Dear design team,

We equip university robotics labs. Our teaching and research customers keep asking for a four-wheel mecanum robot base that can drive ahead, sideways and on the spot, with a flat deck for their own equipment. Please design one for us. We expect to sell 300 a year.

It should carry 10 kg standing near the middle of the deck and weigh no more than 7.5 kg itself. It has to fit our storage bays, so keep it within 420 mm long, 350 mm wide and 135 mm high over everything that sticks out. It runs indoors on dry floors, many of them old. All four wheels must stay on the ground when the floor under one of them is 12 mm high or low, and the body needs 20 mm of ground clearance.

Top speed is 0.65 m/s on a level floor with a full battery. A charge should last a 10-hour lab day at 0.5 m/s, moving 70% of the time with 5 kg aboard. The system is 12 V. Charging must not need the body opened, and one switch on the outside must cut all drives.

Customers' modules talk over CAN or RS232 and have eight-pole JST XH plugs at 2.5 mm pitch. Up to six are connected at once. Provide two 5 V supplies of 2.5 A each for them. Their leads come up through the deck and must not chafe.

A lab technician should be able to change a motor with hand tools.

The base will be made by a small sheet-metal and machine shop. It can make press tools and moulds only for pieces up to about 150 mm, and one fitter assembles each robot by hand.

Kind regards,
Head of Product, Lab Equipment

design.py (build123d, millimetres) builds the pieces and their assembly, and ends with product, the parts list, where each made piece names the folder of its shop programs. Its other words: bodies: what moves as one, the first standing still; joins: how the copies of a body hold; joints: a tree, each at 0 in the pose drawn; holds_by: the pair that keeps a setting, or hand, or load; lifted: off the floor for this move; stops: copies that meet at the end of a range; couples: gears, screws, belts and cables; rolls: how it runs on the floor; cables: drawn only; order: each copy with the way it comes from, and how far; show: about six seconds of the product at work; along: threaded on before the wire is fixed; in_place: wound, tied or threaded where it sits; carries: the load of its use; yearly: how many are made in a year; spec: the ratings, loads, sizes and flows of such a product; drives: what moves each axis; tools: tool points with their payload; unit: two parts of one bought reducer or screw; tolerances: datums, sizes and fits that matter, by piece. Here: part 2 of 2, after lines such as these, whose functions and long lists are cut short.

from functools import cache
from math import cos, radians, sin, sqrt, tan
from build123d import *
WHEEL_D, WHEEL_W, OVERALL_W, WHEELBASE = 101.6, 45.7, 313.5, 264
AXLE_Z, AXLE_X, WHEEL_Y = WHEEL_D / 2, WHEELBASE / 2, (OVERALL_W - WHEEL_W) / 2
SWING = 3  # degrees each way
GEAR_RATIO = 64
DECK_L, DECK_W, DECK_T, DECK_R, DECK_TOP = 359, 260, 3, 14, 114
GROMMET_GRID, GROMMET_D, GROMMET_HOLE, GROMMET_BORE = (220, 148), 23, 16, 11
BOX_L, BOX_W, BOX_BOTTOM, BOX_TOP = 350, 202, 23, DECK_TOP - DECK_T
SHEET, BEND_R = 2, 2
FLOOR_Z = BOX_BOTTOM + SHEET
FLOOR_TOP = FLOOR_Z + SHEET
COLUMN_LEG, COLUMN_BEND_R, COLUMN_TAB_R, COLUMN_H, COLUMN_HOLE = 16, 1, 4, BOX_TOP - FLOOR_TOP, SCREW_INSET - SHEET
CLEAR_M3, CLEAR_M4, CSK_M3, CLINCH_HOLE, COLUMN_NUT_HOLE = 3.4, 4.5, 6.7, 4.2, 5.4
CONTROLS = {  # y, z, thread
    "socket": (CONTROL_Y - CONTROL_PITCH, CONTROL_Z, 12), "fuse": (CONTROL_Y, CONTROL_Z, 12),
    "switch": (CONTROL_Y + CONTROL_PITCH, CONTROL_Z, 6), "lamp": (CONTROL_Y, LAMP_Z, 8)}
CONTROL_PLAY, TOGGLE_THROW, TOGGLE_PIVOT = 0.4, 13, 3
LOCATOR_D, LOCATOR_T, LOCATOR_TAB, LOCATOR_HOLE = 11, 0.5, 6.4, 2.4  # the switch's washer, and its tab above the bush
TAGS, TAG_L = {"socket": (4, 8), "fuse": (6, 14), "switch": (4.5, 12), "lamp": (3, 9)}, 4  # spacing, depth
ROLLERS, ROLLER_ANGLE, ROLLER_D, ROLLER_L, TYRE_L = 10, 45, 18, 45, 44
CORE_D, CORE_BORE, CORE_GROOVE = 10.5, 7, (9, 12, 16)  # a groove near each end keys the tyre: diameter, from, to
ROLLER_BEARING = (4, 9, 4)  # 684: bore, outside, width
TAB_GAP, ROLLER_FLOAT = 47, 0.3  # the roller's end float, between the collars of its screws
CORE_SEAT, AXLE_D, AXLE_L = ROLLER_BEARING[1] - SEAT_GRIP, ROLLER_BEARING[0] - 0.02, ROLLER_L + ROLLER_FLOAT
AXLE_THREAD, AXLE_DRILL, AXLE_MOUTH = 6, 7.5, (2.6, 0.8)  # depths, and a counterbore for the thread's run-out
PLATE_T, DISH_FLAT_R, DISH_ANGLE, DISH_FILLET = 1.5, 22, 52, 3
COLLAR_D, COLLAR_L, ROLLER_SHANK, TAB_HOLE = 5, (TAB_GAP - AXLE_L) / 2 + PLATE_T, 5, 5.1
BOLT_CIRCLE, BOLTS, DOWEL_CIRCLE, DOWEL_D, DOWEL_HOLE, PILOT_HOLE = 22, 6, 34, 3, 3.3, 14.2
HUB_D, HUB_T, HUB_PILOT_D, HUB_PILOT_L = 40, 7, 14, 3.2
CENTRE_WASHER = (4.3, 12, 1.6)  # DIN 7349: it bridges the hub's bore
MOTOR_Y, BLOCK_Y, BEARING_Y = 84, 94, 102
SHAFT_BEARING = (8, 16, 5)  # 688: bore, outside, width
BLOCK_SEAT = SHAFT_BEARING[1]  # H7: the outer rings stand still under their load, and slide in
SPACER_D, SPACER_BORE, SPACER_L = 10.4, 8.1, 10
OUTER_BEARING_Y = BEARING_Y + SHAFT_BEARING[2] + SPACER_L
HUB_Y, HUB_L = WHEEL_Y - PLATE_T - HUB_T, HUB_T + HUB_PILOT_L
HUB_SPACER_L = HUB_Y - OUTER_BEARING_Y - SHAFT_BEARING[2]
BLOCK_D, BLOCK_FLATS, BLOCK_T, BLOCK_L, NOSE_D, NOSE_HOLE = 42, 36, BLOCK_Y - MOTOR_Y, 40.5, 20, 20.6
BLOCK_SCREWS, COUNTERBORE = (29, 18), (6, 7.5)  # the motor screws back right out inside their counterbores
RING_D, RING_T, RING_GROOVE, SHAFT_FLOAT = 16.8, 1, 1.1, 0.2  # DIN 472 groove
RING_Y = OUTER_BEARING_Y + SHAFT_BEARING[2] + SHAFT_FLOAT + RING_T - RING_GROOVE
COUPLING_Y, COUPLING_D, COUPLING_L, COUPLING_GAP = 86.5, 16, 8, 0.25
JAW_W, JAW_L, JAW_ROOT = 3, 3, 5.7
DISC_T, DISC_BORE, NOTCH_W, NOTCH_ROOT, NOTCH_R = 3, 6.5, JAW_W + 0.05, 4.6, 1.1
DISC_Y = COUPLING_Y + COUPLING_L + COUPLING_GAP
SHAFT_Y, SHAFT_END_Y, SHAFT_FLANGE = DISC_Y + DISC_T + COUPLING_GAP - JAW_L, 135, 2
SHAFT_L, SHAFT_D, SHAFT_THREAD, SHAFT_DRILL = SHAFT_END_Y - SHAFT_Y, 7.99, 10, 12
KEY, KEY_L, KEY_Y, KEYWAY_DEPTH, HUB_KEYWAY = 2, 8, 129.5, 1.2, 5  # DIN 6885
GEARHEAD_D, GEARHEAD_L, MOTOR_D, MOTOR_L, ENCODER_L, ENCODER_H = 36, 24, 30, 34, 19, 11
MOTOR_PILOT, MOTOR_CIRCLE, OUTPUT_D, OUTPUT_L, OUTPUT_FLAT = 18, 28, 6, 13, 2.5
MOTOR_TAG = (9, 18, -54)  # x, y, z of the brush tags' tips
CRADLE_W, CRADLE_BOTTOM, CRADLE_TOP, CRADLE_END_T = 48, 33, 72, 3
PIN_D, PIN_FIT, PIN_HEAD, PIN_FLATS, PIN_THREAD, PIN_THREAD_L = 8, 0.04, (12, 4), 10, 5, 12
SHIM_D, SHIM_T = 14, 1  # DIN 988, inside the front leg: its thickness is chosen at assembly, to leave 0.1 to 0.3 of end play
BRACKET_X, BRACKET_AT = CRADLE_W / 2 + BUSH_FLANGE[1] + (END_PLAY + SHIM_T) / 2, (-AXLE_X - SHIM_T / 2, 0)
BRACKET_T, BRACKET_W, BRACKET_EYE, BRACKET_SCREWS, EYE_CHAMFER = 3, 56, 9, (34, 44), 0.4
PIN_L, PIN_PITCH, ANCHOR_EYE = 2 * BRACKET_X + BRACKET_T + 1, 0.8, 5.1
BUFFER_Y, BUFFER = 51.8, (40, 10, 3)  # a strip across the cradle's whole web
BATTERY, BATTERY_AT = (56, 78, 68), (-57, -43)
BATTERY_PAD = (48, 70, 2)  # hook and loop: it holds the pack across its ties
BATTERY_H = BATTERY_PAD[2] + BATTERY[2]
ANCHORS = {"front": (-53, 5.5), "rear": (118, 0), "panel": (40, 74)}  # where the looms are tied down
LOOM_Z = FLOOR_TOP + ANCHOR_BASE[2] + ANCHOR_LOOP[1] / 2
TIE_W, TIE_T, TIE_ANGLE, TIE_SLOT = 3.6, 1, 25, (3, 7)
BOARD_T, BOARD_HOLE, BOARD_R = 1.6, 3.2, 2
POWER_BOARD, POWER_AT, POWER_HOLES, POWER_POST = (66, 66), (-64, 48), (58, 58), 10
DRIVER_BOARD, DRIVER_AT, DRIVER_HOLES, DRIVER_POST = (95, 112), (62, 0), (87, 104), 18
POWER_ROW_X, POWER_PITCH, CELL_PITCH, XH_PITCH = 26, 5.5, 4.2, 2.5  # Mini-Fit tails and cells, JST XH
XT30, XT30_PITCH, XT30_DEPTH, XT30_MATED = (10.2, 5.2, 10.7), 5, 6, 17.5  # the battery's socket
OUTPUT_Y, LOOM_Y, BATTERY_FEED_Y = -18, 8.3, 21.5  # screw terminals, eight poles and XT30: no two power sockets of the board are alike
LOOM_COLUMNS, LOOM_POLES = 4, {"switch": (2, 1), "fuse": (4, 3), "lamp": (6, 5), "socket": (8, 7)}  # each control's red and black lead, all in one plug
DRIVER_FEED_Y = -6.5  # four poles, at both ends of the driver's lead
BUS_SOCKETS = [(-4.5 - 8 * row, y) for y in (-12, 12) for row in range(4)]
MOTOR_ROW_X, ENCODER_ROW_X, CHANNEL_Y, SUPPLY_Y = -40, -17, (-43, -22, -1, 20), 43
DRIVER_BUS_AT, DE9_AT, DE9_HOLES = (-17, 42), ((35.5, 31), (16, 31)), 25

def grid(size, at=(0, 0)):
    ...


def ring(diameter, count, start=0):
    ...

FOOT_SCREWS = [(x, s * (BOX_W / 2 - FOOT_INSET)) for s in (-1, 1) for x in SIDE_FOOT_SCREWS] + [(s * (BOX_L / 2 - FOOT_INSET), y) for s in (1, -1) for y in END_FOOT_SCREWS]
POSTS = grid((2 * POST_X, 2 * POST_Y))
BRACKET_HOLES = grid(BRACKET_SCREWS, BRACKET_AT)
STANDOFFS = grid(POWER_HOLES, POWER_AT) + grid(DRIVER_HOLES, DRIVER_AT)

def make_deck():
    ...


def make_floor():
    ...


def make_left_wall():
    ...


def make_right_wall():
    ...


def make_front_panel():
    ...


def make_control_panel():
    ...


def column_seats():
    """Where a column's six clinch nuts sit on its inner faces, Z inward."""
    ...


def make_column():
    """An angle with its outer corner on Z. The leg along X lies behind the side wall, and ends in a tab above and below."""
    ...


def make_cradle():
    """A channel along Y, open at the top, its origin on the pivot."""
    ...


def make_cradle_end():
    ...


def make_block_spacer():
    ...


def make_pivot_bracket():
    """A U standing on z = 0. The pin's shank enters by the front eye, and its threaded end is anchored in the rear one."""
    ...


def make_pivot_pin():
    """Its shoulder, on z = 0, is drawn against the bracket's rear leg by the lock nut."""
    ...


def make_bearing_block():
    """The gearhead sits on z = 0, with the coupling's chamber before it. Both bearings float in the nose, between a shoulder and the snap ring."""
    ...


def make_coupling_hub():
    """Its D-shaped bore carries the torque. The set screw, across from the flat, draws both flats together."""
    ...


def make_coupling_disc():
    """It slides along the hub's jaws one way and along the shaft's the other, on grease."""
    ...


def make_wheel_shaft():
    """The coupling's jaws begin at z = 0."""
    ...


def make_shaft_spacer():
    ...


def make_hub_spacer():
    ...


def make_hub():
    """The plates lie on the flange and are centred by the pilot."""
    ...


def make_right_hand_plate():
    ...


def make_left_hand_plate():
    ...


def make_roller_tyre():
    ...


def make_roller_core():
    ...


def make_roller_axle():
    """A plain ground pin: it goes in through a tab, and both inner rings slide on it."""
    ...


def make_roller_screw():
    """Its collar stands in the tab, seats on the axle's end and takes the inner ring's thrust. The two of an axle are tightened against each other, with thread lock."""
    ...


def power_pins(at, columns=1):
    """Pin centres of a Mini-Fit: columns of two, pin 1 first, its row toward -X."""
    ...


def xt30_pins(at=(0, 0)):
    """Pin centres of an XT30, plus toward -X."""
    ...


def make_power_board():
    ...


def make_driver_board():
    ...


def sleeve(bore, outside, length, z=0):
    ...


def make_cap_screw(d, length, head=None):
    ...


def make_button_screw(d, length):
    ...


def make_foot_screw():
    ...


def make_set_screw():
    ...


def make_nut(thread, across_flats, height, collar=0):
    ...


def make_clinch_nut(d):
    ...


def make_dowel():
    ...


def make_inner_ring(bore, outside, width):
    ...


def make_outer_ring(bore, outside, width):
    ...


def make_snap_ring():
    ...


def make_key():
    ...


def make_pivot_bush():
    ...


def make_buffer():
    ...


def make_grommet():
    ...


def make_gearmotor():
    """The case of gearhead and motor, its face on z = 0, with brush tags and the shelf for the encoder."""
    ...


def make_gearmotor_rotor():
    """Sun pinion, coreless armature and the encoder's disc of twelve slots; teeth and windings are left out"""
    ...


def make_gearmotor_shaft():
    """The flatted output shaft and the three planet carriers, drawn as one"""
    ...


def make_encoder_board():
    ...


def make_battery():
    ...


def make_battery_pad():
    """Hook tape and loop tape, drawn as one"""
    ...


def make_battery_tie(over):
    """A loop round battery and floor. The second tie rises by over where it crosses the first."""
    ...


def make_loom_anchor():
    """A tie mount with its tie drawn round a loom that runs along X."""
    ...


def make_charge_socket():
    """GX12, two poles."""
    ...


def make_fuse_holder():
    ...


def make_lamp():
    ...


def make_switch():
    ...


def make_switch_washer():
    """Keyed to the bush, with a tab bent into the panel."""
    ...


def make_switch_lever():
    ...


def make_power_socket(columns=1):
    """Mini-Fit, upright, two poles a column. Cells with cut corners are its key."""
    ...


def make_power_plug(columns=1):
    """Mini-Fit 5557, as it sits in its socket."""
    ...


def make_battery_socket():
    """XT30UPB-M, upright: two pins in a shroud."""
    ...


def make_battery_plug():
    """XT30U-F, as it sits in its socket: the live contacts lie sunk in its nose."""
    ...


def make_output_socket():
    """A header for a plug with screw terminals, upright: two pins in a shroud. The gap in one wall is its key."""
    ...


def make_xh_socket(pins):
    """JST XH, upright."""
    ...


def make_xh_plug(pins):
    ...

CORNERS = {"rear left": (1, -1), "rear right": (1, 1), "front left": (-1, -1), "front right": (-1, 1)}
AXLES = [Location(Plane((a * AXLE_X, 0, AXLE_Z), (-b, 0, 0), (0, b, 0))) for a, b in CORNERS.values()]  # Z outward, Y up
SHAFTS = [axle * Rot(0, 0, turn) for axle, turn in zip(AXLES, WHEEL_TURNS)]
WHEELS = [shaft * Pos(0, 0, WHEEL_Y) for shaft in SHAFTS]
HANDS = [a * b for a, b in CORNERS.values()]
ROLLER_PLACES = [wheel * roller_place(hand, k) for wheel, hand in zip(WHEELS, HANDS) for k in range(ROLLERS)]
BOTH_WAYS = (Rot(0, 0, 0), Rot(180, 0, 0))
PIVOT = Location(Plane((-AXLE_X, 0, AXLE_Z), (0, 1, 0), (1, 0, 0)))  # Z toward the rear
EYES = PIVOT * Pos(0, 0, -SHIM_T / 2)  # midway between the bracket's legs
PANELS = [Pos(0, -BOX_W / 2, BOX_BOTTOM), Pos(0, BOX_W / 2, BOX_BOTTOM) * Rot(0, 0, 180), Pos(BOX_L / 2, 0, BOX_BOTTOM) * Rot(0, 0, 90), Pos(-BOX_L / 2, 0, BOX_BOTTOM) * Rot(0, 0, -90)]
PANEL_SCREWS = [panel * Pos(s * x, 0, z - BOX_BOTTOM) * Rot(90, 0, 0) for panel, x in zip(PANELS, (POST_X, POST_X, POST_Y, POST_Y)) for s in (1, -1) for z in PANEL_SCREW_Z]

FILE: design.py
COLUMNS = [Location(Plane((a * (BOX_L / 2 - SHEET), b * (BOX_W / 2 - SHEET), FLOOR_TOP + COLUMN_H / 2), (-a, 0, 0), (0, 0, a * b))) for a, b in CORNERS.values()]
CONTROL = {name: Location(Plane((BOX_L / 2, y, z), (0, 1, 0), (1, 0, 0))) for name, (y, z, _) in CONTROLS.items()}
POWER_TOP, DRIVER_TOP = Pos(*POWER_AT, FLOOR_Z + POWER_POST + BOARD_T), Pos(*DRIVER_AT, FLOOR_Z + DRIVER_POST + BOARD_T)
OUTPUT_PLUG, LOOM_PLUG, BATTERY_PLUG = (POWER_TOP * Pos(POWER_ROW_X, y) for y in (OUTPUT_Y, LOOM_Y, BATTERY_FEED_Y))  # the output's plug is the user's
MOTOR_PLUGS = [DRIVER_TOP * Pos(MOTOR_ROW_X, CHANNEL_Y[k]) for k in (1, 2, 0, 3)]
ENCODER_PLUGS = [DRIVER_TOP * Pos(ENCODER_ROW_X, CHANNEL_Y[k]) for k in (1, 2, 0, 3)]
SUPPLY_PLUGS = [POWER_TOP * Pos(POWER_ROW_X, DRIVER_FEED_Y), DRIVER_TOP * Pos(MOTOR_ROW_X, SUPPLY_Y)]
BUS = [*(POWER_TOP * Pos(*at) for at in BUS_SOCKETS), DRIVER_TOP * Pos(*DRIVER_BUS_AT)]
UNDER = Rot(180, 0, 0)


def on(places, z, points=((0, 0),)):
    return [place * Pos(x, y, z) for place in places for x, y in points]


def roller_ends(z):
    return [place * way * Pos(0, 0, z) for place in ROLLER_PLACES for way in BOTH_WAYS]


def shaft_stations(frames, *stations):
    return [frame * Pos(0, 0, y) for frame in frames for y in stations]


def placed(piece, places):
    return [place * piece for place in places]


# ---------------------------------------------------------------- Cables

def spot(place, *local):
    return (place * Pos(*local)).position


def cable(d, finish, corners, swinging=0):
    """A cable along a line of corners, each rounded to 3.5 d. The first few corners ride on the cradle."""
    corners = [Vector(c) for c in corners]
    ways = [(b - a).normalized() for a, b in zip(corners, corners[1:])]
    through = [(0, corners[0], ways[0])]
    for k, (before, after) in enumerate(zip(ways, ways[1:]), 1):
        lead = 3.5 * d * tan(radians(before.get_angle(after)) / 2)
        through += [(k, corners[k] - before * lead, before), (k, corners[k] + after * lead, after)]
    through.append((len(ways), corners[-1], ways[-1]))
    return {"d": d, "finish": finish, "through": [["cradle" if k < swinging else "frame", [round(v, 2) for v in p], [round(v, 3) for v in way]] for k, p, way in through]}


def run(start, start_z, between, end_z, end):
    """Up from one terminal, through the points between, and down onto the other."""
    return [start, (start.X, start.Y, start_z), *between, (end.X, end.Y, end_z), end]


def lead_pair(d, starts, start_z, between, end_z, ends, swinging=0, side=1):
    """A red and a black lead: the red one runs above the black, and to the given side of it."""
    shifts = [s * d * 0.55 for s in (1, -1)]
    return [cable(d, colour, run(a, start_z + s, [Vector(p) + Vector(0, side * s, s) for p in between], end_z + s, b), swinging)
            for colour, s, a, b in zip(("red plastic", "black plastic"), shifts, starts, ends)]


def poles(plug, y=0):
    return [spot(plug, s * CELL_PITCH / 2, y, 22.8) for s in (-1, 1)]


def driver_leads(side):
    """One of the two pairs that feed the driver."""
    y, start, end = side * CELL_PITCH / 2, *SUPPLY_PLUGS
    return lead_pair(2.2, poles(start, y), 70, [(-14, start.position.Y + y, 70), (6, end.position.Y + y, 78)], 78, poles(end, y), side=0)


def tied_down(anchor, lane, half):
    """Two points on the floor, so far before and behind an anchor."""
    x, y = ANCHORS[anchor]
    return [(x + s * half, y + lane, LOOM_Z) for s in (-1, 1)]


def panel_leads(name, d, lane, rise, height):
    spacing, depth = TAGS[name]
    cells = [poles(LOOM_PLUG, y)[x > 0] for x, y in power_pins((0, 0), LOOM_COLUMNS)]
    ends = [spot(CONTROL[name], s * spacing / 2, 1, 1 - depth - TAG_L) for s in (1, -1)]
    y = ANCHORS["panel"][1] + lane
    return lead_pair(d, [cells[pole - 1] for pole in LOOM_POLES[name]], rise, [(-14, y, rise), *tied_down("panel", lane, 26), (102, y, height)], height, ends)


def motor_cables(k):
    """The front drives' cables arch over the cradle's wall at the pivot; the rear ones pass under the driver."""
    (a, b), motor = list(CORNERS.values())[k], AXLES[k] * Pos(0, 0, MOTOR_Y)
    brushes = sorted((spot(motor, s * MOTOR_TAG[0], *MOTOR_TAG[1:]) for s in (1, -1)), key=lambda p: p.X)
    encoder = spot(motor, 0, ENCODER_H + BOARD_T + 6, -GEARHEAD_L - MOTOR_L - 13)
    if a < 0:
        y = ANCHORS["front"][1]
        power = [(-100, y + 2 * b, 80), *tied_down("front", 2 * b, 17), (-12, y + 2 * b, 82)]
        signal = [(-98, y + 5.5 * b, 86), *tied_down("front", 5.5 * b, 17), (-12, y + 5.5 * b, 91)]
    else:
        power = [(146, 2 * b, 80), (146, 2 * b, LOOM_Z), (-2, 2 * b, LOOM_Z), (-2, 2 * b, 78)]
        signal = [(x, 5.5 * b, z) for x, z in ((157, 86), (157, LOOM_Z), (10, LOOM_Z), (10, 86))]
    swinging, side = 3 * (a < 0), -b if a > 0 else 1
    return [*lead_pair(1.6, brushes, 80, power, power[-1][2], poles(MOTOR_PLUGS[k]), swinging, side),
            cable(3, "black rubber", run(encoder, 86, signal, signal[-1][2], spot(ENCODER_PLUGS[k], 0, 0, 9.8)), swinging)]


# ---------------------------------------------------------------- Bodies, joins and order

def named(piece, count=1, k=0):
    """The names of set k of a piece's copies, in sets of count."""
    return [f"{piece}-{k * count + n + 1}" for n in range(count)]


def outward(place, *way):
    return [round(v, 5) for v in spot(place, *(way or (0, 0, 1))) - place.position]


def put(copies, way, travel):
    return {"put": copies, "from": list(way), "travel": travel}


def plates(k):
    return named("Right-hand plate" if HANDS[k] > 0 else "Left-hand plate", 2, HANDS[:k].count(HANDS[k]))


def of_set(k, **counts):
    return [name for piece, count in counts.items() for name in named(piece.replace("_", " "), count, k)]


def drive_case(k):
    return of_set(k, Bearing_block=1, Shaft_bearing_outer_ring=2, Snap_ring=1, Gearmotor=1, Encoder_board=1, Motor_screw=4)


def wheel_body(k):
    return plates(k) + of_set(k, Gearmotor_shaft=1, Coupling_hub=1, Set_screw=1, Coupling_disc=1, Wheel_shaft=1, Shaft_bearing_inner_ring=2, Shaft_spacer=1, Hub_spacer=1, Key=1, Hub=1,
                              Dowel=2, Hub_screw=3, Centre_washer=1, Centre_screw=1, Roller_axle=ROLLERS, Roller_bearing_inner_ring=2 * ROLLERS, Roller_screw=2 * ROLLERS)


def roller_steps(n):
    """The roller is set between its tabs. Its axle goes in through one of them with its screw on, and the second screw closes it."""
    place, screws = ROLLER_PLACES[n], named("Roller screw", 2, n)
    along, back = outward(place), outward(place, 0, 0, -1)
    bearings = [list(pair) for pair in zip(named("Roller bearing outer ring", 2, n), named("Roller bearing inner ring", 2, n))]
    tyred = [{"put": named("Roller core", 1, n)}, put(named("Roller tyre", 1, n), along, 50)]  # the tyre is moulded on its core, not pushed on
    return [{"group": f"roller {n + 1}", "steps": [*tyred, put(bearings[1], back, 6), put(bearings[0], along, 6)]}, put([f"@roller {n + 1}"], outward(place, 1, 0, 0), 25),
            {"group": f"axle {n + 1}", "steps": [{"put": named("Roller axle", 1, n)}, put(screws[:1], along, 8)]}, put([f"@axle {n + 1}"], along, 55), put(screws[1:], back, 10)]


def wheel_group(k):
    out, (outer, inner) = outward(AXLES[k]), plates(k)
    return {"group": f"wheel {k + 1}", "steps": [{"put": named("Hub", 1, k)}, put(named("Dowel", 2, k), out, 12), put([inner], out, 40), put([outer], out, 30), put(named("Hub screw", 3, k), out, 35),
                                                 *(step for n in range(k * ROLLERS, (k + 1) * ROLLERS) for step in roller_steps(n))]}


def drive_group(k):
    out, back = outward(AXLES[k]), outward(AXLES[k], 0, 0, -1)
    bearings = [list(pair) for pair in zip(named("Shaft bearing outer ring", 2, k), named("Shaft bearing inner ring", 2, k))]
    return {"group": f"drive {k + 1}", "steps": [
        {"put": named("Bearing block", 1, k)}, put(named("Wheel shaft", 1, k), back, 55),
        put(bearings[0], out, 35), put(named("Shaft spacer", 1, k), out, 30), put(bearings[1], out, 20), put(named("Snap ring", 1, k), out, 15),
        {"group": f"motor {k + 1}", "steps": [{"put": of_set(k, Gearmotor=1, Gearmotor_rotor=1, Gearmotor_shaft=1, Encoder_board=1)}, put(named("Coupling hub", 1, k), out, 15),
                                              put(named("Set screw", 1, k), outward(SHAFTS[k], 0, -1, 0), 8), put(named("Coupling disc", 1, k), out, 5)]},
        put([f"@motor {k + 1}"], back, 20), put(named("Motor screw", 4, k), out, 60)]}


def column_group(k):
    nuts = [put([name], outward(COLUMNS[k] * seat), 3) for name, seat in zip(named("Column nut", 6, k), column_seats())]
    return {"group": f"column {k + 1}", "steps": [{"put": named("Column", 1, k)}, *nuts]}


def wall_steps(k, wall):
    out, back = outward(AXLES[k]), outward(AXLES[k], 0, 0, -1)
    return [drive_group(k),
            {"group": wall.lower(), "steps": [{"put": [f"{wall}-1"]}, put(named("Block spacer", 1, k), back, 20), put([f"@drive {k + 1}"], back, 70), put(named("Fixed block screw", 4, k), out, 55)]},
            put([f"@{wall.lower()}"], out, 135), put(named("Panel screw", 4, k), out, 10), put(named("Foot screw", 3, k), (0, 0, -1), 8)]


def mount_steps(k):
    out = outward(AXLES[k])
    return [put(named("Hub spacer", 1, k), out, 20), put(named("Key", 1, k), outward(SHAFTS[k], 0, 1, 0), 5), wheel_group(k), put([f"@wheel {k + 1}"], out, 60),
            put(named("Centre washer", 1, k), out, 25), put(named("Centre screw", 1, k), out, 35)]


def thread(d, pitch, start, end, male=False):
    return {"male": male, "d": d, "pitch": pitch, "from": list(start), "to": list(end)}


def axial(d, pitch, points, start, end, male=False):
    return [thread(d, pitch, (x, y, start), (x, y, end), male) for x, y in points]


def made(name, material, finish, **more):
    return {name: {"folder": name.lower().replace(" ", "_").replace("-", "_"), "material": material, "finish": finish, **more}}


def bought(name, finish, material, grams, **more):
    return {"bought": name, "finish": finish, "material": material, "grams": grams, **more}


if __name__ == "__main__":
    tie = Pos(*BATTERY_AT, FLOOR_TOP)
    assembly = Compound(children=[
        Pos(0, 0, FLOOR_Z) * make_floor(),  # Floor-1
        *placed(make_clinch_nut(3), on([Pos()], FLOOR_TOP, FOOT_SCREWS)),  # Clinch nut
        *placed(sleeve(3, CLINCH_HOLE, POWER_POST), on([Pos()], FLOOR_Z, STANDOFFS[:4])),  # Short standoff
        *placed(sleeve(3, CLINCH_HOLE, DRIVER_POST), on([Pos()], FLOOR_Z, STANDOFFS[4:])),  # Tall standoff
        *placed(make_column(), COLUMNS),  # Column
        *placed(make_clinch_nut(4), [column * seat for column in COLUMNS for seat in column_seats()]),  # Column nut
        *placed(make_cap_screw(4, 6, (8, 1.5, 2)), [Pos(x, y, FLOOR_Z) * UNDER for x, y in POSTS + BRACKET_HOLES]),  # Floor screw
        PANELS[0] * make_left_wall(),  # Left wall-1
        PANELS[1] * make_right_wall(),  # Right wall-1
        PANELS[2] * make_control_panel(),  # Control panel-1
        PANELS[3] * make_front_panel(),  # Front panel-1
        *placed(make_button_screw(4, 6), PANEL_SCREWS),  # Panel screw
        *placed(make_foot_screw(), [Pos(x, y, BOX_BOTTOM) * UNDER for x, y in FOOT_SCREWS]),  # Foot screw
        Pos(0, 0, BOX_TOP) * make_deck(),  # Deck-1
        *placed(make_grommet(), on([Pos()], DECK_TOP, grid(GROMMET_GRID))),  # Grommet
        *placed(sleeve(4.3, 9, 0.8), on([Pos()], DECK_TOP, POSTS)),  # Deck washer
        *placed(make_cap_screw(4, 8), on([Pos()], DECK_TOP + 0.8, POSTS)),  # Deck screw
        Pos(*BRACKET_AT, FLOOR_TOP) * make_pivot_bracket(),  # Pivot bracket-1
        *placed(make_buffer(), [Pos(-AXLE_X, s * BUFFER_Y, FLOOR_TOP) for s in (-1, 1)]),  # Rubber buffer
        Pos(-AXLE_X, 0, AXLE_Z) * make_cradle(),  # Cradle-1
        *placed(make_cradle_end(), on(AXLES[2:], BLOCK_Y)),  # Cradle end plate
        *placed(make_pivot_bush(), on([PIVOT * way for way in BOTH_WAYS], CRADLE_W / 2)),  # Pivot bush
        EYES * Pos(0, 0, -BRACKET_X) * sleeve(PIN_D, SHIM_D, SHIM_T),  # Pivot shim-1
        EYES * Pos(0, 0, BRACKET_X) * make_pivot_pin(),  # Pivot pin-1
        EYES * Pos(0, 0, BRACKET_X + BRACKET_T) * make_nut(PIN_THREAD, 8, 4.7, 1.5),  # Pivot lock nut-1
        *placed(make_block_spacer(), on(AXLES[:2], BLOCK_Y)),  # Block spacer
        *placed(make_button_screw(4, 16), on(AXLES[:2], BOX_W / 2, grid(BLOCK_SCREWS))),  # Fixed block screw
        *placed(make_button_screw(4, 12), on(AXLES[2:], BLOCK_Y + CRADLE_END_T, grid(BLOCK_SCREWS))),  # Cradle block screw
        *placed(make_bearing_block(), on(AXLES, MOTOR_Y)),  # Bearing block
        *placed(make_outer_ring(*SHAFT_BEARING), shaft_stations(AXLES, BEARING_Y, OUTER_BEARING_Y)),  # Shaft bearing outer ring
        *placed(make_inner_ring(*SHAFT_BEARING), shaft_stations(SHAFTS, BEARING_Y, OUTER_BEARING_Y)),  # Shaft bearing inner ring
        *placed(make_shaft_spacer(), on(SHAFTS, OUTER_BEARING_Y - SPACER_L)),  # Shaft spacer
        *placed(make_hub_spacer(), on(SHAFTS, HUB_Y - HUB_SPACER_L)),  # Hub spacer
        *placed(make_snap_ring(), on(AXLES, RING_Y)),  # Snap ring
        *placed(make_gearmotor(), on(AXLES, MOTOR_Y)),  # Gearmotor
        *placed(make_gearmotor_rotor(), on(AXLES, MOTOR_Y)),  # Gearmotor rotor
        *placed(make_gearmotor_shaft(), on(SHAFTS, MOTOR_Y)),  # Gearmotor shaft
        *placed(make_encoder_board(), on(AXLES, MOTOR_Y)),  # Encoder board
        *placed(make_cap_screw(3, 6), on(AXLES, BLOCK_Y - COUNTERBORE[1], ring(MOTOR_CIRCLE, 4))),  # Motor screw
        *placed(make_wheel_shaft(), on(SHAFTS, SHAFT_Y)),  # Wheel shaft
        *placed(make_coupling_hub(), on(SHAFTS, COUPLING_Y)),  # Coupling hub
        *placed(make_set_screw(), [shaft * Pos(0, -OUTPUT_D / 2 - 4, COUPLING_Y + COUPLING_L / 2) * Rot(90, 0, 0) for shaft in SHAFTS]),  # Set screw
        *placed(make_coupling_disc(), on(SHAFTS, DISC_Y)),  # Coupling disc
        *placed(make_key(), on(SHAFTS, KEY_Y, [(0, SHAFT_BEARING[0] / 2 - KEYWAY_DEPTH)])),  # Key
        *placed(make_hub(), on(SHAFTS, HUB_Y)),  # Hub
        *placed(make_dowel(), on(WHEELS, -7, ring(DOWEL_CIRCLE, 2))),  # Dowel
        *placed(make_right_hand_plate(), [wheel * way for wheel, hand in zip(WHEELS, HANDS) if hand > 0 for way in BOTH_WAYS]),  # Right-hand plate
        *placed(make_left_hand_plate(), [wheel * way for wheel, hand in zip(WHEELS, HANDS) if hand < 0 for way in BOTH_WAYS]),  # Left-hand plate
        *placed(make_cap_screw(4, 10), on(WHEELS, PLATE_T, ring(BOLT_CIRCLE, BOLTS // 2, 90))),  # Hub screw
        *placed(sleeve(*CENTRE_WASHER), on(SHAFTS, HUB_Y + HUB_L)),  # Centre washer
        *placed(make_cap_screw(4, 10), on(SHAFTS, HUB_Y + HUB_L + CENTRE_WASHER[2])),  # Centre screw
        *placed(make_roller_tyre(), ROLLER_PLACES),  # Roller tyre
        *placed(make_roller_core(), ROLLER_PLACES),  # Roller core
        *placed(make_roller_axle(), ROLLER_PLACES),  # Roller axle
        *placed(make_outer_ring(*ROLLER_BEARING), roller_ends(ROLLER_L / 2 - ROLLER_BEARING[2])),  # Roller bearing outer ring
        *placed(make_inner_ring(*ROLLER_BEARING), roller_ends(ROLLER_L / 2 - ROLLER_BEARING[2])),  # Roller bearing inner ring
        *placed(make_roller_screw(), roller_ends(TAB_GAP / 2 + PLATE_T)),  # Roller screw
        tie * make_battery_pad(),  # Battery pad-1
        tie * Pos(0, 0, BATTERY_PAD[2]) * make_battery(),  # Battery-1
        tie * Rot(0, 0, TIE_ANGLE) * make_battery_tie(0),  # Lower battery tie-1
        tie * Rot(0, 0, -TIE_ANGLE) * make_battery_tie(TIE_T),  # Upper battery tie-1
        *placed(make_loom_anchor(), on([Pos()], FLOOR_TOP, ANCHORS.values())),  # Loom anchor
        POWER_TOP * Pos(0, 0, -BOARD_T) * make_power_board(),  # Power board-1
        DRIVER_TOP * Pos(0, 0, -BOARD_T) * make_driver_board(),  # Driver board-1
        *placed(make_button_screw(3, 6), on([POWER_TOP], 0, grid(POWER_HOLES)) + on([DRIVER_TOP], 0, grid(DRIVER_HOLES))),  # Board screw
        OUTPUT_PLUG * make_output_socket(),  # Output socket-1
        *placed(make_power_socket(), MOTOR_PLUGS),  # Power socket
        *placed(make_power_plug(), MOTOR_PLUGS),  # Power plug
        LOOM_PLUG * make_power_socket(LOOM_COLUMNS),  # Loom socket-1
        LOOM_PLUG * make_power_plug(LOOM_COLUMNS),  # Loom plug-1
        BATTERY_PLUG * make_battery_socket(),  # Battery socket-1
        BATTERY_PLUG * make_battery_plug(),  # Battery plug-1
        *placed(make_power_socket(2), SUPPLY_PLUGS),  # Supply socket
        *placed(make_power_plug(2), SUPPLY_PLUGS),  # Supply plug
        *placed(make_xh_socket(8), BUS),  # Bus socket
        *placed(make_xh_plug(8), (BUS[0], BUS[-1])),  # Bus plug
        *placed(make_xh_socket(4), ENCODER_PLUGS),  # Encoder socket
        *placed(make_xh_plug(4), ENCODER_PLUGS),  # Encoder plug
        CONTROL["socket"] * make_charge_socket(),  # Charging socket-1
        CONTROL["fuse"] * make_fuse_holder(),  # Fuse holder-1
        *placed(make_nut(12, 15, 2.5), on((CONTROL["socket"], CONTROL["fuse"]), -SHEET - 2.5)),  # Panel nut
        CONTROL["lamp"] * make_lamp(),  # Power lamp-1
        CONTROL["lamp"] * Pos(0, 0, -SHEET - 2) * make_nut(8, 11, 2),  # Lamp nut-1
        CONTROL["switch"] * make_switch(),  # Power switch-1
        CONTROL["switch"] * Pos(0, 0, TOGGLE_PIVOT) * Rot(TOGGLE_THROW, 0, 0) * make_switch_lever(),  # Switch lever-1
        CONTROL["switch"] * make_switch_washer(),  # Switch washer-1
        CONTROL["switch"] * Pos(0, 0, LOCATOR_T) * make_nut(6, 9, 2),  # Switch nut-1
    ])

ALU_SHEET, ALU_BAR, STEEL_SHEET, STEEL_PLATE, YELLOW = "aluminium 5052-H32", "aluminium 6061-T6", "steel DC01", "mild steel S235", "#f0cf10 paint"
GEARMOTOR = "coreless DC motor 12 V 17 W 8100 rpm with planetary gearbox 64:1 and encoder 12 lines A/B, suppressed"
TOGGLE = "toggle switch 12 V 10 A, M6 bush"
CENTRE, ABOVE, BELOW, FRONT, REAR = [(0, 0)], (0, 0, 1), (0, 0, -1), (-1, 0, 0), (1, 0, 0)
ALL, EACH_ROLLER = range(len(CORNERS)), range(len(ROLLER_PLACES))
LEVER_WAY = Vector(1, 0, 0).rotate(Axis.Y, TOGGLE_THROW)
WHEEL_JOINTS = [f"{corner} wheel" for corner in CORNERS]
POWER_BOARD_SOCKETS = ["Output socket-1", "Supply socket-1", "Loom socket-1", "Battery socket-1", *named("Bus socket", 8)]
DRIVER_BOARD_SOCKETS = [*named("Power socket", 4), "Supply socket-2", "Bus socket-9", *named("Encoder socket", 4)]
LATCHED_PLUGS = [*named("Power plug", 4), *named("Supply plug", 2), "Loom plug-1"]

product = {
    "name": "Four-wheel mecanum mobile robot base",
    "yearly": 300,
    "pieces": {
        **made("Deck", ALU_SHEET, "aluminium"),
        **made("Floor", ALU_SHEET, "aluminium"),
        **made("Left wall", ALU_SHEET, YELLOW),
        **made("Right wall", ALU_SHEET, YELLOW),
        **made("Front panel", ALU_SHEET, YELLOW),
        **made("Control panel", ALU_SHEET, YELLOW),
        **made("Column", STEEL_SHEET, "zinc steel"),
        **made("Cradle", STEEL_SHEET, YELLOW),
        **made("Cradle end plate", STEEL_SHEET, YELLOW),
        **made("Pivot bracket", STEEL_PLATE, "zinc steel"),
        **made("Pivot pin", "steel C45", "blackened steel", threads=axial(PIN_THREAD, PIN_PITCH, CENTRE, 1.5, PIN_THREAD_L, True)),
        **made("Block spacer", ALU_SHEET, "aluminium"),
        **made("Bearing block", ALU_BAR, "aluminium"),
        **made("Wheel shaft", "steel C45", "blackened steel"),
        **made("Coupling hub", "steel C45", "blackened steel"),
        **made("Coupling disc", "phosphor bronze", "bronze"),
        **made("Shaft spacer", "stainless steel 303", "stainless steel"),
        **made("Hub spacer", "stainless steel 303", "stainless steel"),
        **made("Hub", ALU_BAR, "aluminium"),
        **made("Right-hand plate", STEEL_SHEET, "nickel"),
        **made("Left-hand plate", STEEL_SHEET, "nickel"),
        **made("Roller tyre", "rubber NR", "black rubber"),
        **made("Roller core", ALU_BAR, "aluminium"),
        **made("Roller axle", "stainless steel 303", "stainless steel"),
        **made("Roller screw", "bolt steel 23MnB4", "blackened steel", threads=axial(2.5, 0.45, CENTRE, -COLLAR_L - 0.5, -COLLAR_L - ROLLER_SHANK, True)),
        **made("Power board", "FR4", "green"),
        **made("Driver board", "FR4", "green"),
        "Clinch nut": {"bought": "CLINCH M3"},
        "Column nut": {"bought": "CLINCH M4"},
        "Short standoff": {"bought": f"STANDOFF M3x{POWER_POST}"},
        "Tall standoff": {"bought": f"STANDOFF M3x{DRIVER_POST}"},
        "Floor screw": bought("ultra-low-head socket screw M4x6, thread lock", "stainless steel", "stainless steel 304", 0.9, threads=axial(4, 0.7, CENTRE, 0, -6, True)),
        "Panel screw": {"bought": "ISO7380 M4x6, thread lock", "finish": "stainless steel"},
        "Foot screw": {"bought": "ISO10642 M3x6, thread lock", "finish": "stainless steel"},
        "Deck screw": {"bought": "ISO4762 M4x8, thread lock", "finish": "stainless steel"},
        "Deck washer": {"bought": "ISO7089 M4", "finish": "stainless steel"},
        "Grommet": bought("rubber grommet for a 16 mm hole in 3 mm sheet", "black rubber", "rubber EPDM", 1.6),
        "Rubber buffer": bought("self-adhesive rubber bumper strip 40 x 10 x 3, 80 Shore A", "black rubber", "rubber NBR", 1.5),
        "Pivot bush": bought("wrapped bronze bush 8 x 10 x 5.5, flange 15 x 1", "bronze", "phosphor bronze", 1.6),
        "Pivot shim": bought("shim washer DIN 988 8 x 14 x 1, thickness chosen at assembly", "steel", "steel", 0.8),
        "Pivot lock nut": {"bought": "ISO7040 M5"},
        "Fixed block screw": {"bought": "ISO7380 M4x16, thread lock", "finish": "stainless steel"},
        "Cradle block screw": {"bought": "ISO7380 M4x12, thread lock", "finish": "stainless steel"},
        "Shaft bearing outer ring": {"bought": "BEARING 688"},
        "Shaft bearing inner ring": {"bought": "BEARING 688"},
        "Snap ring": bought("circlip for bores with inverted lugs, JV 16 x 1", "blackened steel", "spring steel", 0.5, flexible=True),

        "Gearmotor": bought(GEARMOTOR, "black paint", "steel", 150, threads=axial(3, 0.5, ring(MOTOR_CIRCLE, 4), 0, -7.5)),
        "Gearmotor rotor": bought(GEARMOTOR, "copper", "copper", 25),
        "Gearmotor shaft": bought(GEARMOTOR, "steel", "steel", 45),
        "Encoder board": bought(GEARMOTOR, "#1f6b3a plastic", "FR4", 3),
        "Motor screw": {"bought": "ISO4762 M3x6, thread lock"},
        "Set screw": {"bought": "ISO4026 M4x4, thread lock"},
        "Key": bought("parallel key DIN 6885 A 2x2x8", "steel", "steel C45", 0.25),
        "Dowel": {"bought": "ISO2338 3x8", "finish": "blackened steel"},
        "Hub screw": {"bought": "ISO4762 M4x10, thread lock", "finish": "stainless steel"},
        "Centre washer": bought("thick washer DIN 7349 M4, 4.3 x 12 x 1.6", "blackened steel", "steel", 1.2),
        "Centre screw": {"bought": "ISO4762 M4x10, thread lock", "finish": "blackened steel"},
        "Roller bearing outer ring": {"bought": "BEARING 684"},
        "Roller bearing inner ring": {"bought": "BEARING 684"},
        "Battery": bought("lithium-ion battery pack 12 V 10.4 Ah, 3S4P 18650, with protection board and thermistor", "#1560e0 plastic", "PVC", 600),
        "Battery pad": bought("self-adhesive hook-and-loop pad 48 x 70", "black plastic", "PA6", 3),
        "Lower battery tie": bought("cable tie 3.6 x 370", "white plastic", "PA6", 1.2, flexible=True),
        "Upper battery tie": bought("cable tie 3.6 x 370", "white plastic", "PA6", 1.2, flexible=True),
        "Loom anchor": bought("self-adhesive tie mount 12.5 x 12.5 with cable tie 2.5 x 100", "white plastic", "PA6", 0.7),
        "Board screw": {"bought": "ISO7380 M3x6, thread lock", "finish": "stainless steel"},
        "Output socket": bought("pluggable terminal header 5.08 mm, upright, 2 poles, 12 A", "black plastic", "PA6", 1.3),
        "Power socket": bought("Mini-Fit Plus 46015 header, 2 poles, 13 A", "white plastic", "PA6", 0.9),
        "Power plug": bought("Mini-Fit 5557 plug with Plus terminals 45750, 2 poles, 13 A", "white plastic", "PA6", 1.2),
        "Supply socket": bought("Mini-Fit Plus 46015 header, 4 poles, 12 A", "white plastic", "PA6", 1.6),
        "Supply plug": bought("Mini-Fit 5557 plug with Plus terminals 45750, 4 poles, 12 A", "white plastic", "PA6", 2.2),
        "Loom socket": bought("Mini-Fit Plus 46015 header, 8 poles, 10 A", "white plastic", "PA6", 3),
        "Loom plug": bought("Mini-Fit 5557 plug with Plus terminals 45750, 8 poles, 10 A", "white plastic", "PA6", 4.2),
        "Battery socket": bought("XT30UPB-M header, 2 poles, 15 A", "yellow plastic", "PA6", 0.8),
        "Battery plug": bought("XT30U-F plug, 2 poles, 15 A", "yellow plastic", "PA6", 0.9),
        "Bus socket": bought("JST XH header B8B, 8 poles, 3 A", "white plastic", "PA6", 0.9),
        "Bus plug": bought("JST XHP-8 plug, 3 A", "white plastic", "PA6", 0.9),
        "Encoder socket": bought("JST XH header B4B, 4 poles, 3 A", "black plastic", "PA6", 0.5),
        "Encoder plug": bought("JST XHP-4 plug, 3 A", "black plastic", "PA6", 0.5),
        "Charging socket": bought("GX12 panel socket, 2 poles, 5 A", "chrome", "zinc", 7, threads=axial(12, 1, CENTRE, 0, -8, True)),
        "Fuse holder": bought("panel fuse holder with fuse 5 x 20, 10 A", "black plastic", "bakelite", 6, threads=axial(12, 1, CENTRE, 0, -8, True)),
        "Panel nut": bought("panel nut M12 x 1", "nickel", "brass C360", 1.6, threads=axial(12, 1, CENTRE, 0, 2.5)),
        "Power lamp": bought("LED panel lamp 12 V 10 mA with its own resistor, in an M8 bezel", "chrome", "brass C360", 3, threads=axial(8, 0.75, CENTRE, 0, -9, True)),
        "Lamp nut": bought("panel nut M8 x 0.75", "nickel", "brass C360", 0.6, threads=axial(8, 0.75, CENTRE, 0, 2)),
        "Power switch": bought(TOGGLE, "nickel", "brass C360", 5, threads=axial(6, 0.75, CENTRE, -SHEET, 6, True)),
        "Switch lever": bought(TOGGLE, "chrome", "brass C360", 1),
        "Switch washer": bought("locating washer for an M6 switch bush", "nickel", "steel", 0.3),
        "Switch nut": bought("panel nut M6 x 0.75", "nickel", "brass C360", 0.7, threads=axial(6, 0.75, CENTRE, 0, 2)),
    },
    "bodies": {
        "frame": ["Floor-1"],
        "cradle": ["Cradle-1", *named("Cradle end plate", 2), *named("Pivot bush", 2), *named("Cradle block screw", 8), *drive_case(2), *drive_case(3)],
        **{name: wheel_body(k) for k, name in enumerate(WHEEL_JOINTS)},
        **{f"{corner} rotor": named("Gearmotor rotor", 1, k) for k, corner in enumerate(CORNERS)},
        **{f"roller {n + 1}": of_set(n, Roller_tyre=1, Roller_core=1, Roller_bearing_outer_ring=2) for n in EACH_ROLLER},
        "switch lever": ["Switch lever-1"],
    },
    "joins": [
        *([name, "Floor-1", "press"] for name in named("Clinch nut", 12) + named("Short standoff", 4) + named("Tall standoff", 4)),
        *([name, f"Column-{k + 1}", "press"] for k in ALL for name in named("Column nut", 6, k)),
        *([name, "Floor-1", "glue"] for name in named("Rubber buffer", 2) + named("Loom anchor", 3)),  # self-adhesive
        *([name, "Deck-1", "snap"] for name in named("Grommet", 4)),
        *([name, "Cradle-1", "weld"] for name in named("Cradle end plate", 2)),  # TIG, a 1.5 fillet in the outside corner
        *([name, "Cradle-1", "press"] for name in named("Pivot bush", 2)),
        *([name, f"Hub-{k + 1}", "press"] for k in ALL for name in named("Dowel", 2, k)),
        *([f"Roller tyre-{n + 1}", f"Roller core-{n + 1}", "overmould"] for n in EACH_ROLLER),  # cured on a primer, and keyed in the grooves
        *([name, f"Roller core-{n + 1}", "press"] for n in EACH_ROLLER for name in named("Roller bearing outer ring", 2, n)),
        ["Battery pad-1", "Floor-1", "glue"], ["Battery pad-1", "Battery-1", "glue"],  # self-adhesive; the pack peels off between hooks and loops
        *([tie, held, "tie"] for tie in ("Lower battery tie-1", "Upper battery tie-1") for held in ("Battery-1", "Floor-1")),
        *([name, "Power board-1", "solder"] for name in POWER_BOARD_SOCKETS),
        *([name, "Driver board-1", "solder"] for name in DRIVER_BOARD_SOCKETS),
        *([plug, socket, "snap"] for plug, socket in zip(LATCHED_PLUGS, [*named("Power socket", 4), *named("Supply socket", 2), "Loom socket-1"])),
        ["Battery plug-1", "Battery socket-1", "press"],
        *([plug, socket, "press"] for plug, socket in zip(named("Bus plug", 2) + named("Encoder plug", 4), ["Bus socket-1", "Bus socket-9"] + named("Encoder socket", 4))),
    ],
    "joints": [
        # Uneven ground swings the axle with the robot on its wheels
        {"name": "pendulum", "type": "hinge", "on": "frame", "moves": "cradle", "at": [-AXLE_X, 0, AXLE_Z], "axis": [1, 0, 0], "range": [-SWING, SWING], "holds_by": "load", "lifted": True},
        *({"name": f"{corner} {part}", "type": "hinge", "on": "frame" if a > 0 else "cradle", "moves": f"{corner} {part}", "at": [a * AXLE_X, b * y, AXLE_Z], "axis": [0, 1, 0]}
          for part, y in (("wheel", WHEEL_Y), ("rotor", MOTOR_Y - GEARHEAD_L)) for corner, (a, b) in CORNERS.items()),
        *({"name": f"roller {n + 1}", "type": "hinge", "on": WHEEL_JOINTS[n // ROLLERS], "moves": f"roller {n + 1}", "at": list(place.position), "axis": outward(place)} for n, place in enumerate(ROLLER_PLACES)),
        {"name": "switch", "type": "hinge", "on": "frame", "moves": "switch lever", "at": list(spot(CONTROL["switch"], 0, 0, TOGGLE_PIVOT)), "axis": [0, 1, 0], "range": [-2 * TOGGLE_THROW, 0],
         "holds_by": ["Switch lever-1", "Power switch-1"]},
    ],
    "stops": [{"joint": "pendulum", "at": SWING, "between": ["Cradle-1", "Rubber buffer-1"]}, {"joint": "pendulum", "at": -SWING, "between": ["Cradle-1", "Rubber buffer-2"]}],
    "couples": [{"follows": f"{corner} rotor", "drive": f"{corner} wheel", "ratio": GEAR_RATIO, "between": of_set(k, Gearmotor_rotor=1, Gearmotor_shaft=1), "unit": True} for k, corner in enumerate(CORNERS)],
    # 18 mN m x 64 x 0.7 rated; the peak is at the bridges' limit of 2.5 A; 733 deg/s is 0.65 m/s, on a level floor and a full pack; 0.5 m/s holds until it is nearly empty
    "drives": [{"joint": name, "by": of_set(k, Gearmotor=1, Gearmotor_rotor=1), "rated": 0.8, "peak": 1.5, "speed": 733, "brake": False} for k, name in enumerate(WHEEL_JOINTS)],
    "rolls": {"along": [1, 0, 0], "wheels": [[name, *named("Roller tyre", ROLLERS, k)] for k, name in enumerate(WHEEL_JOINTS)]},
    "tools": [{"on": "Deck-1", "at": [0, 0, DECK_TOP], "payload_kg": 10}],
    "carries": [{"on": ["Deck-1"], "newtons": 100}],
    # Battery rail, 9.6 to 12.6 V: battery > 10 A fuse > power switch > power board > driver board, in leads of 1.3 mm2, doubled to the driver. The switch is the stop: it cuts all drives.
    #   8.7 A with all motors and both 5 V rails at their ratings on an empty pack; 13 A for the tenths of a second of a full-torque start, which the fuse bears for an hour.
    # Charger, 12.6 V 3 A: charging socket > 4 A fuse > Schottky diode on the power board > between fuse and switch. The socket's pins are dead, a reversed charger is blocked,
    #   and the charge ends at 4.12 V a cell, 107 Wh.
    # Lamp, 9 mA: behind the switch, through a resistor on the power board. User's output, battery voltage: a 7 A fuse on the power board; it shares the 10 A.
    # The power board's plugs can't change places: XT30 for the battery, screw terminals for the user's output, and Mini-Fit with eight poles for the control panel's loom and four for the driver.
    # Two 5 V rails, 2.5 A each: step-down regulators on the power board, for the bus sockets.
    # Each motor, 1.4 A rated and 2.5 A peak: one bridge on the driver board, by a red and a black lead of 0.5 mm2.
    # Each encoder, 5 V 20 mA: the driver board's own 5 V rail and two timer inputs, by a four-core cable.
    # CAN and RS232: the grey eight-core cable from a bus socket to the driver board. The user's controller plugs into another, through a grommet.
    # The leads of each loom are wrapped together in black tape, and are drawn one by one
    "cables": [
        *lead_pair(2.2, [Vector(x, BATTERY_AT[1] - 28, FLOOR_TOP + BATTERY_H) for x in (-68, -64)], 106, [], 106, [spot(BATTERY_PLUG, *pin, XT30_MATED) for pin in xt30_pins()]),
        *driver_leads(-1), *driver_leads(1),
        *panel_leads("lamp", 1.4, -6.4, 70, 93), *panel_leads("switch", 2.2, -2.7, 77, 77), *panel_leads("fuse", 2.2, 1.9, 83, 83), *panel_leads("socket", 1.8, 6, 70, 88),
        *(lead for k in ALL for lead in motor_cables(k)),
        cable(4.5, "grey plastic", run(spot(BUS[0], 0, 0, 9.8), 99, [(-68.5, 84, 99), (95, 84, 99), (95, 42, 99)], 99, spot(BUS[-1], 0, 0, 9.8))),
    ],
    # The anchors' ties are drawn shut only once the looms are laid and plugged in
    "order": [
        {"put": ["Floor-1"]}, put(named("Clinch nut", 12), ABOVE, 5), put(named("Short standoff", 4) + named("Tall standoff", 4), BELOW, 20), put(named("Rubber buffer", 2) + named("Loom anchor", 3), ABOVE, 5),
        *(step for k in ALL for step in (column_group(k), put([f"@column {k + 1}"], ABOVE, 20))),
        put(named("Floor screw", 4), BELOW, 8),
        drive_group(2), drive_group(3),
        {"group": "cradle weldment", "steps": [{"put": ["Cradle-1"]}, put(["Cradle end plate-1"], (0, -1, 0), 10), put(["Cradle end plate-2"], (0, 1, 0), 10)]},
        {"group": "pendulum axle", "steps": [
            {"put": ["@cradle weldment"]}, put(["Pivot bush-1"], REAR, 8), put(["Pivot bush-2"], FRONT, 8),
            put(["@drive 3"], ABOVE, 45), put(named("Cradle block screw", 4, 0), (0, -1, 0), 55), put(["@drive 4"], ABOVE, 45), put(named("Cradle block screw", 4, 1), (0, 1, 0), 55)]},
        {"group": "pendulum", "steps": [{"put": ["Pivot bracket-1"]}, put(["Pivot shim-1"], REAR, 8),  # grease holds it on the leg
                                        put(["@pendulum axle"], ABOVE, 35), put(["Pivot pin-1"], FRONT, 80), put(["Pivot lock nut-1"], REAR, 12)]},
        put(["@pendulum"], ABOVE, 90), put(named("Floor screw", 4, 1), BELOW, 8),
        *wall_steps(0, "Left wall"), *wall_steps(1, "Right wall"),
        {"group": "controls", "steps": [
            {"put": ["Control panel-1"]}, put(["Charging socket-1", "Fuse holder-1", "Power lamp-1"], REAR, 22), put([*named("Panel nut", 2), "Lamp nut-1"], FRONT, 22),
            {"put": ["Power switch-1", "Switch lever-1"], "path": [[-8.5, 0, 0], list(-15 * LEVER_WAY)]},
            *({"put": [name], "path": [[6.2, 0, 0], list(15 * LEVER_WAY)]} for name in ("Switch washer-1", "Switch nut-1"))]},
        put(["@controls"], REAR, 25), put(named("Panel screw", 4, 2), REAR, 10), put(["Front panel-1"], FRONT, 20), put(named("Panel screw", 4, 3), FRONT, 10), put(named("Foot screw", 6, 1), BELOW, 8),
        {"group": "power unit", "steps": [{"put": ["Power board-1"]}, put(POWER_BOARD_SOCKETS, ABOVE, 8)]},
        {"group": "driver unit", "steps": [{"put": ["Driver board-1"]}, put(DRIVER_BOARD_SOCKETS, ABOVE, 8)]},
        put(["@power unit"], ABOVE, 85), put(["@driver unit"], ABOVE, 75), put(named("Board screw", 8), ABOVE, 85),
        put(["Battery pad-1"], ABOVE, 90), put(["Battery-1"], ABOVE, 90), {"put": ["Lower battery tie-1"], "in_place": "tied"}, {"put": ["Upper battery tie-1"], "in_place": "tied"},
        put(LATCHED_PLUGS + named("Battery plug") + named("Bus plug", 2) + named("Encoder plug", 4), ABOVE, 80),
        *(step for k in ALL for step in mount_steps(k)),
        {"group": "lid", "steps": [{"put": ["Deck-1"]}, put(named("Grommet", 4), ABOVE, 8)]},
        put(["@lid"], ABOVE, 20), put(named("Deck washer", 4), ABOVE, 5), put(named("Deck screw", 4), ABOVE, 12),
    ],
    "tolerances": {
        "Bearing block": {"general": "ISO 2768-mK", "datums": [[NOSE_D / 2 + 1, NOSE_D / 2 + 4, BLOCK_T], [BLOCK_SEAT / 2, 0, BLOCK_L - 10]],
                          "features": [{"at": [BLOCK_SEAT / 2, 0, BLOCK_L - 10], "size": "H7", "ra": 0.8}, {"at": [MOTOR_PILOT / 2, 0, 1], "size": "H8", "position": 0.05},
                                       {"at": [BLOCK_SEAT / 2 - 0.5, 0, BEARING_Y - MOTOR_Y], "place": 0.05}, {"at": [RING_D / 2 - 0.2, 0, RING_Y + RING_GROOVE - MOTOR_Y], "place": 0.05}]},
        "Wheel shaft": {"general": "ISO 2768-fK", "features": [{"at": [SHAFT_D / 2, 0, OUTER_BEARING_Y - SHAFT_Y], "size": "js7", "ra": 0.8},
                                                               *({"at": [JAW_ROOT + 1, way * JAW_W / 2, JAW_L / 2], "place": 0.01} for way in (1, -1))]},
        "Coupling hub": {"general": "ISO 2768-fK", "features": [{"at": [way * JAW_W / 2, JAW_ROOT + 1, COUPLING_L + JAW_L / 2], "place": 0.01} for way in (1, -1)]},
        "Coupling disc": {"general": "ISO 2768-fK", "features": [{"at": [JAW_ROOT + 1, way * NOTCH_W / 2, DISC_T / 2], "place": 0.01} for way in (1, -1)]},
        "Shaft spacer": {"general": "ISO 2768-mK", "datums": [[SPACER_D / 2 - 0.5, 0, 0]], "features": [{"at": [SPACER_D / 2 - 0.5, 0, SPACER_L], "place": 0.05}]},
        "Hub": {"general": "ISO 2768-mK", "features": [{"at": [SHAFT_BEARING[0] / 2, 0, HUB_L / 2], "size": "H7"}, *({"at": [x, y, HUB_T - 2], "size": "H7"} for x, y in ring(DOWEL_CIRCLE, 2))]},
        "Roller core": {"general": "ISO 2768-mK", "datums": [[CORE_BORE / 2 + 0.5, 0, ROLLER_BEARING[2] - ROLLER_L / 2]],
                        "features": [*({"at": [CORE_SEAT / 2, 0, way * (ROLLER_L / 2 - 2)], "size": "JS6", "ra": 0.8} for way in (1, -1)),
                                     {"at": [CORE_BORE / 2 + 0.5, 0, ROLLER_L / 2 - ROLLER_BEARING[2]], "place": 0.1}]},
        "Roller axle": {"general": "ISO 2768-mK", "datums": [[AXLE_MOUTH[0] / 2 + 0.2, 0, -AXLE_L / 2]],
                        "features": [{"at": [AXLE_D / 2, 0, 0], "size": "js6", "ra": 0.8}, {"at": [AXLE_MOUTH[0] / 2 + 0.2, 0, AXLE_L / 2], "place": 0.05}]},
    },
    "show": [
        {"move": {"switch": -2 * TOGGLE_THROW}, "seconds": 0.4},
        {"move": {"roll": 320}, "seconds": 1.4},
        {"move": {"roll": 0}, "seconds": 1.4},
        {"move": {f"roller {n + 1}": 360 * HANDS[n // ROLLERS] for n in EACH_ROLLER}, "seconds": 0.8},
        {"move": {"pendulum": SWING}, "seconds": 0.5},
        {"move": {"pendulum": -SWING}, "seconds": 0.7},
        {"move": {"pendulum": 0}, "seconds": 0.4},
    ],
    "spec": {"size": [WHEELBASE + WHEEL_D, OVERALL_W, None], "grams": 6700, "volts": 12, "watts": 68, "run_hours": 10},
}
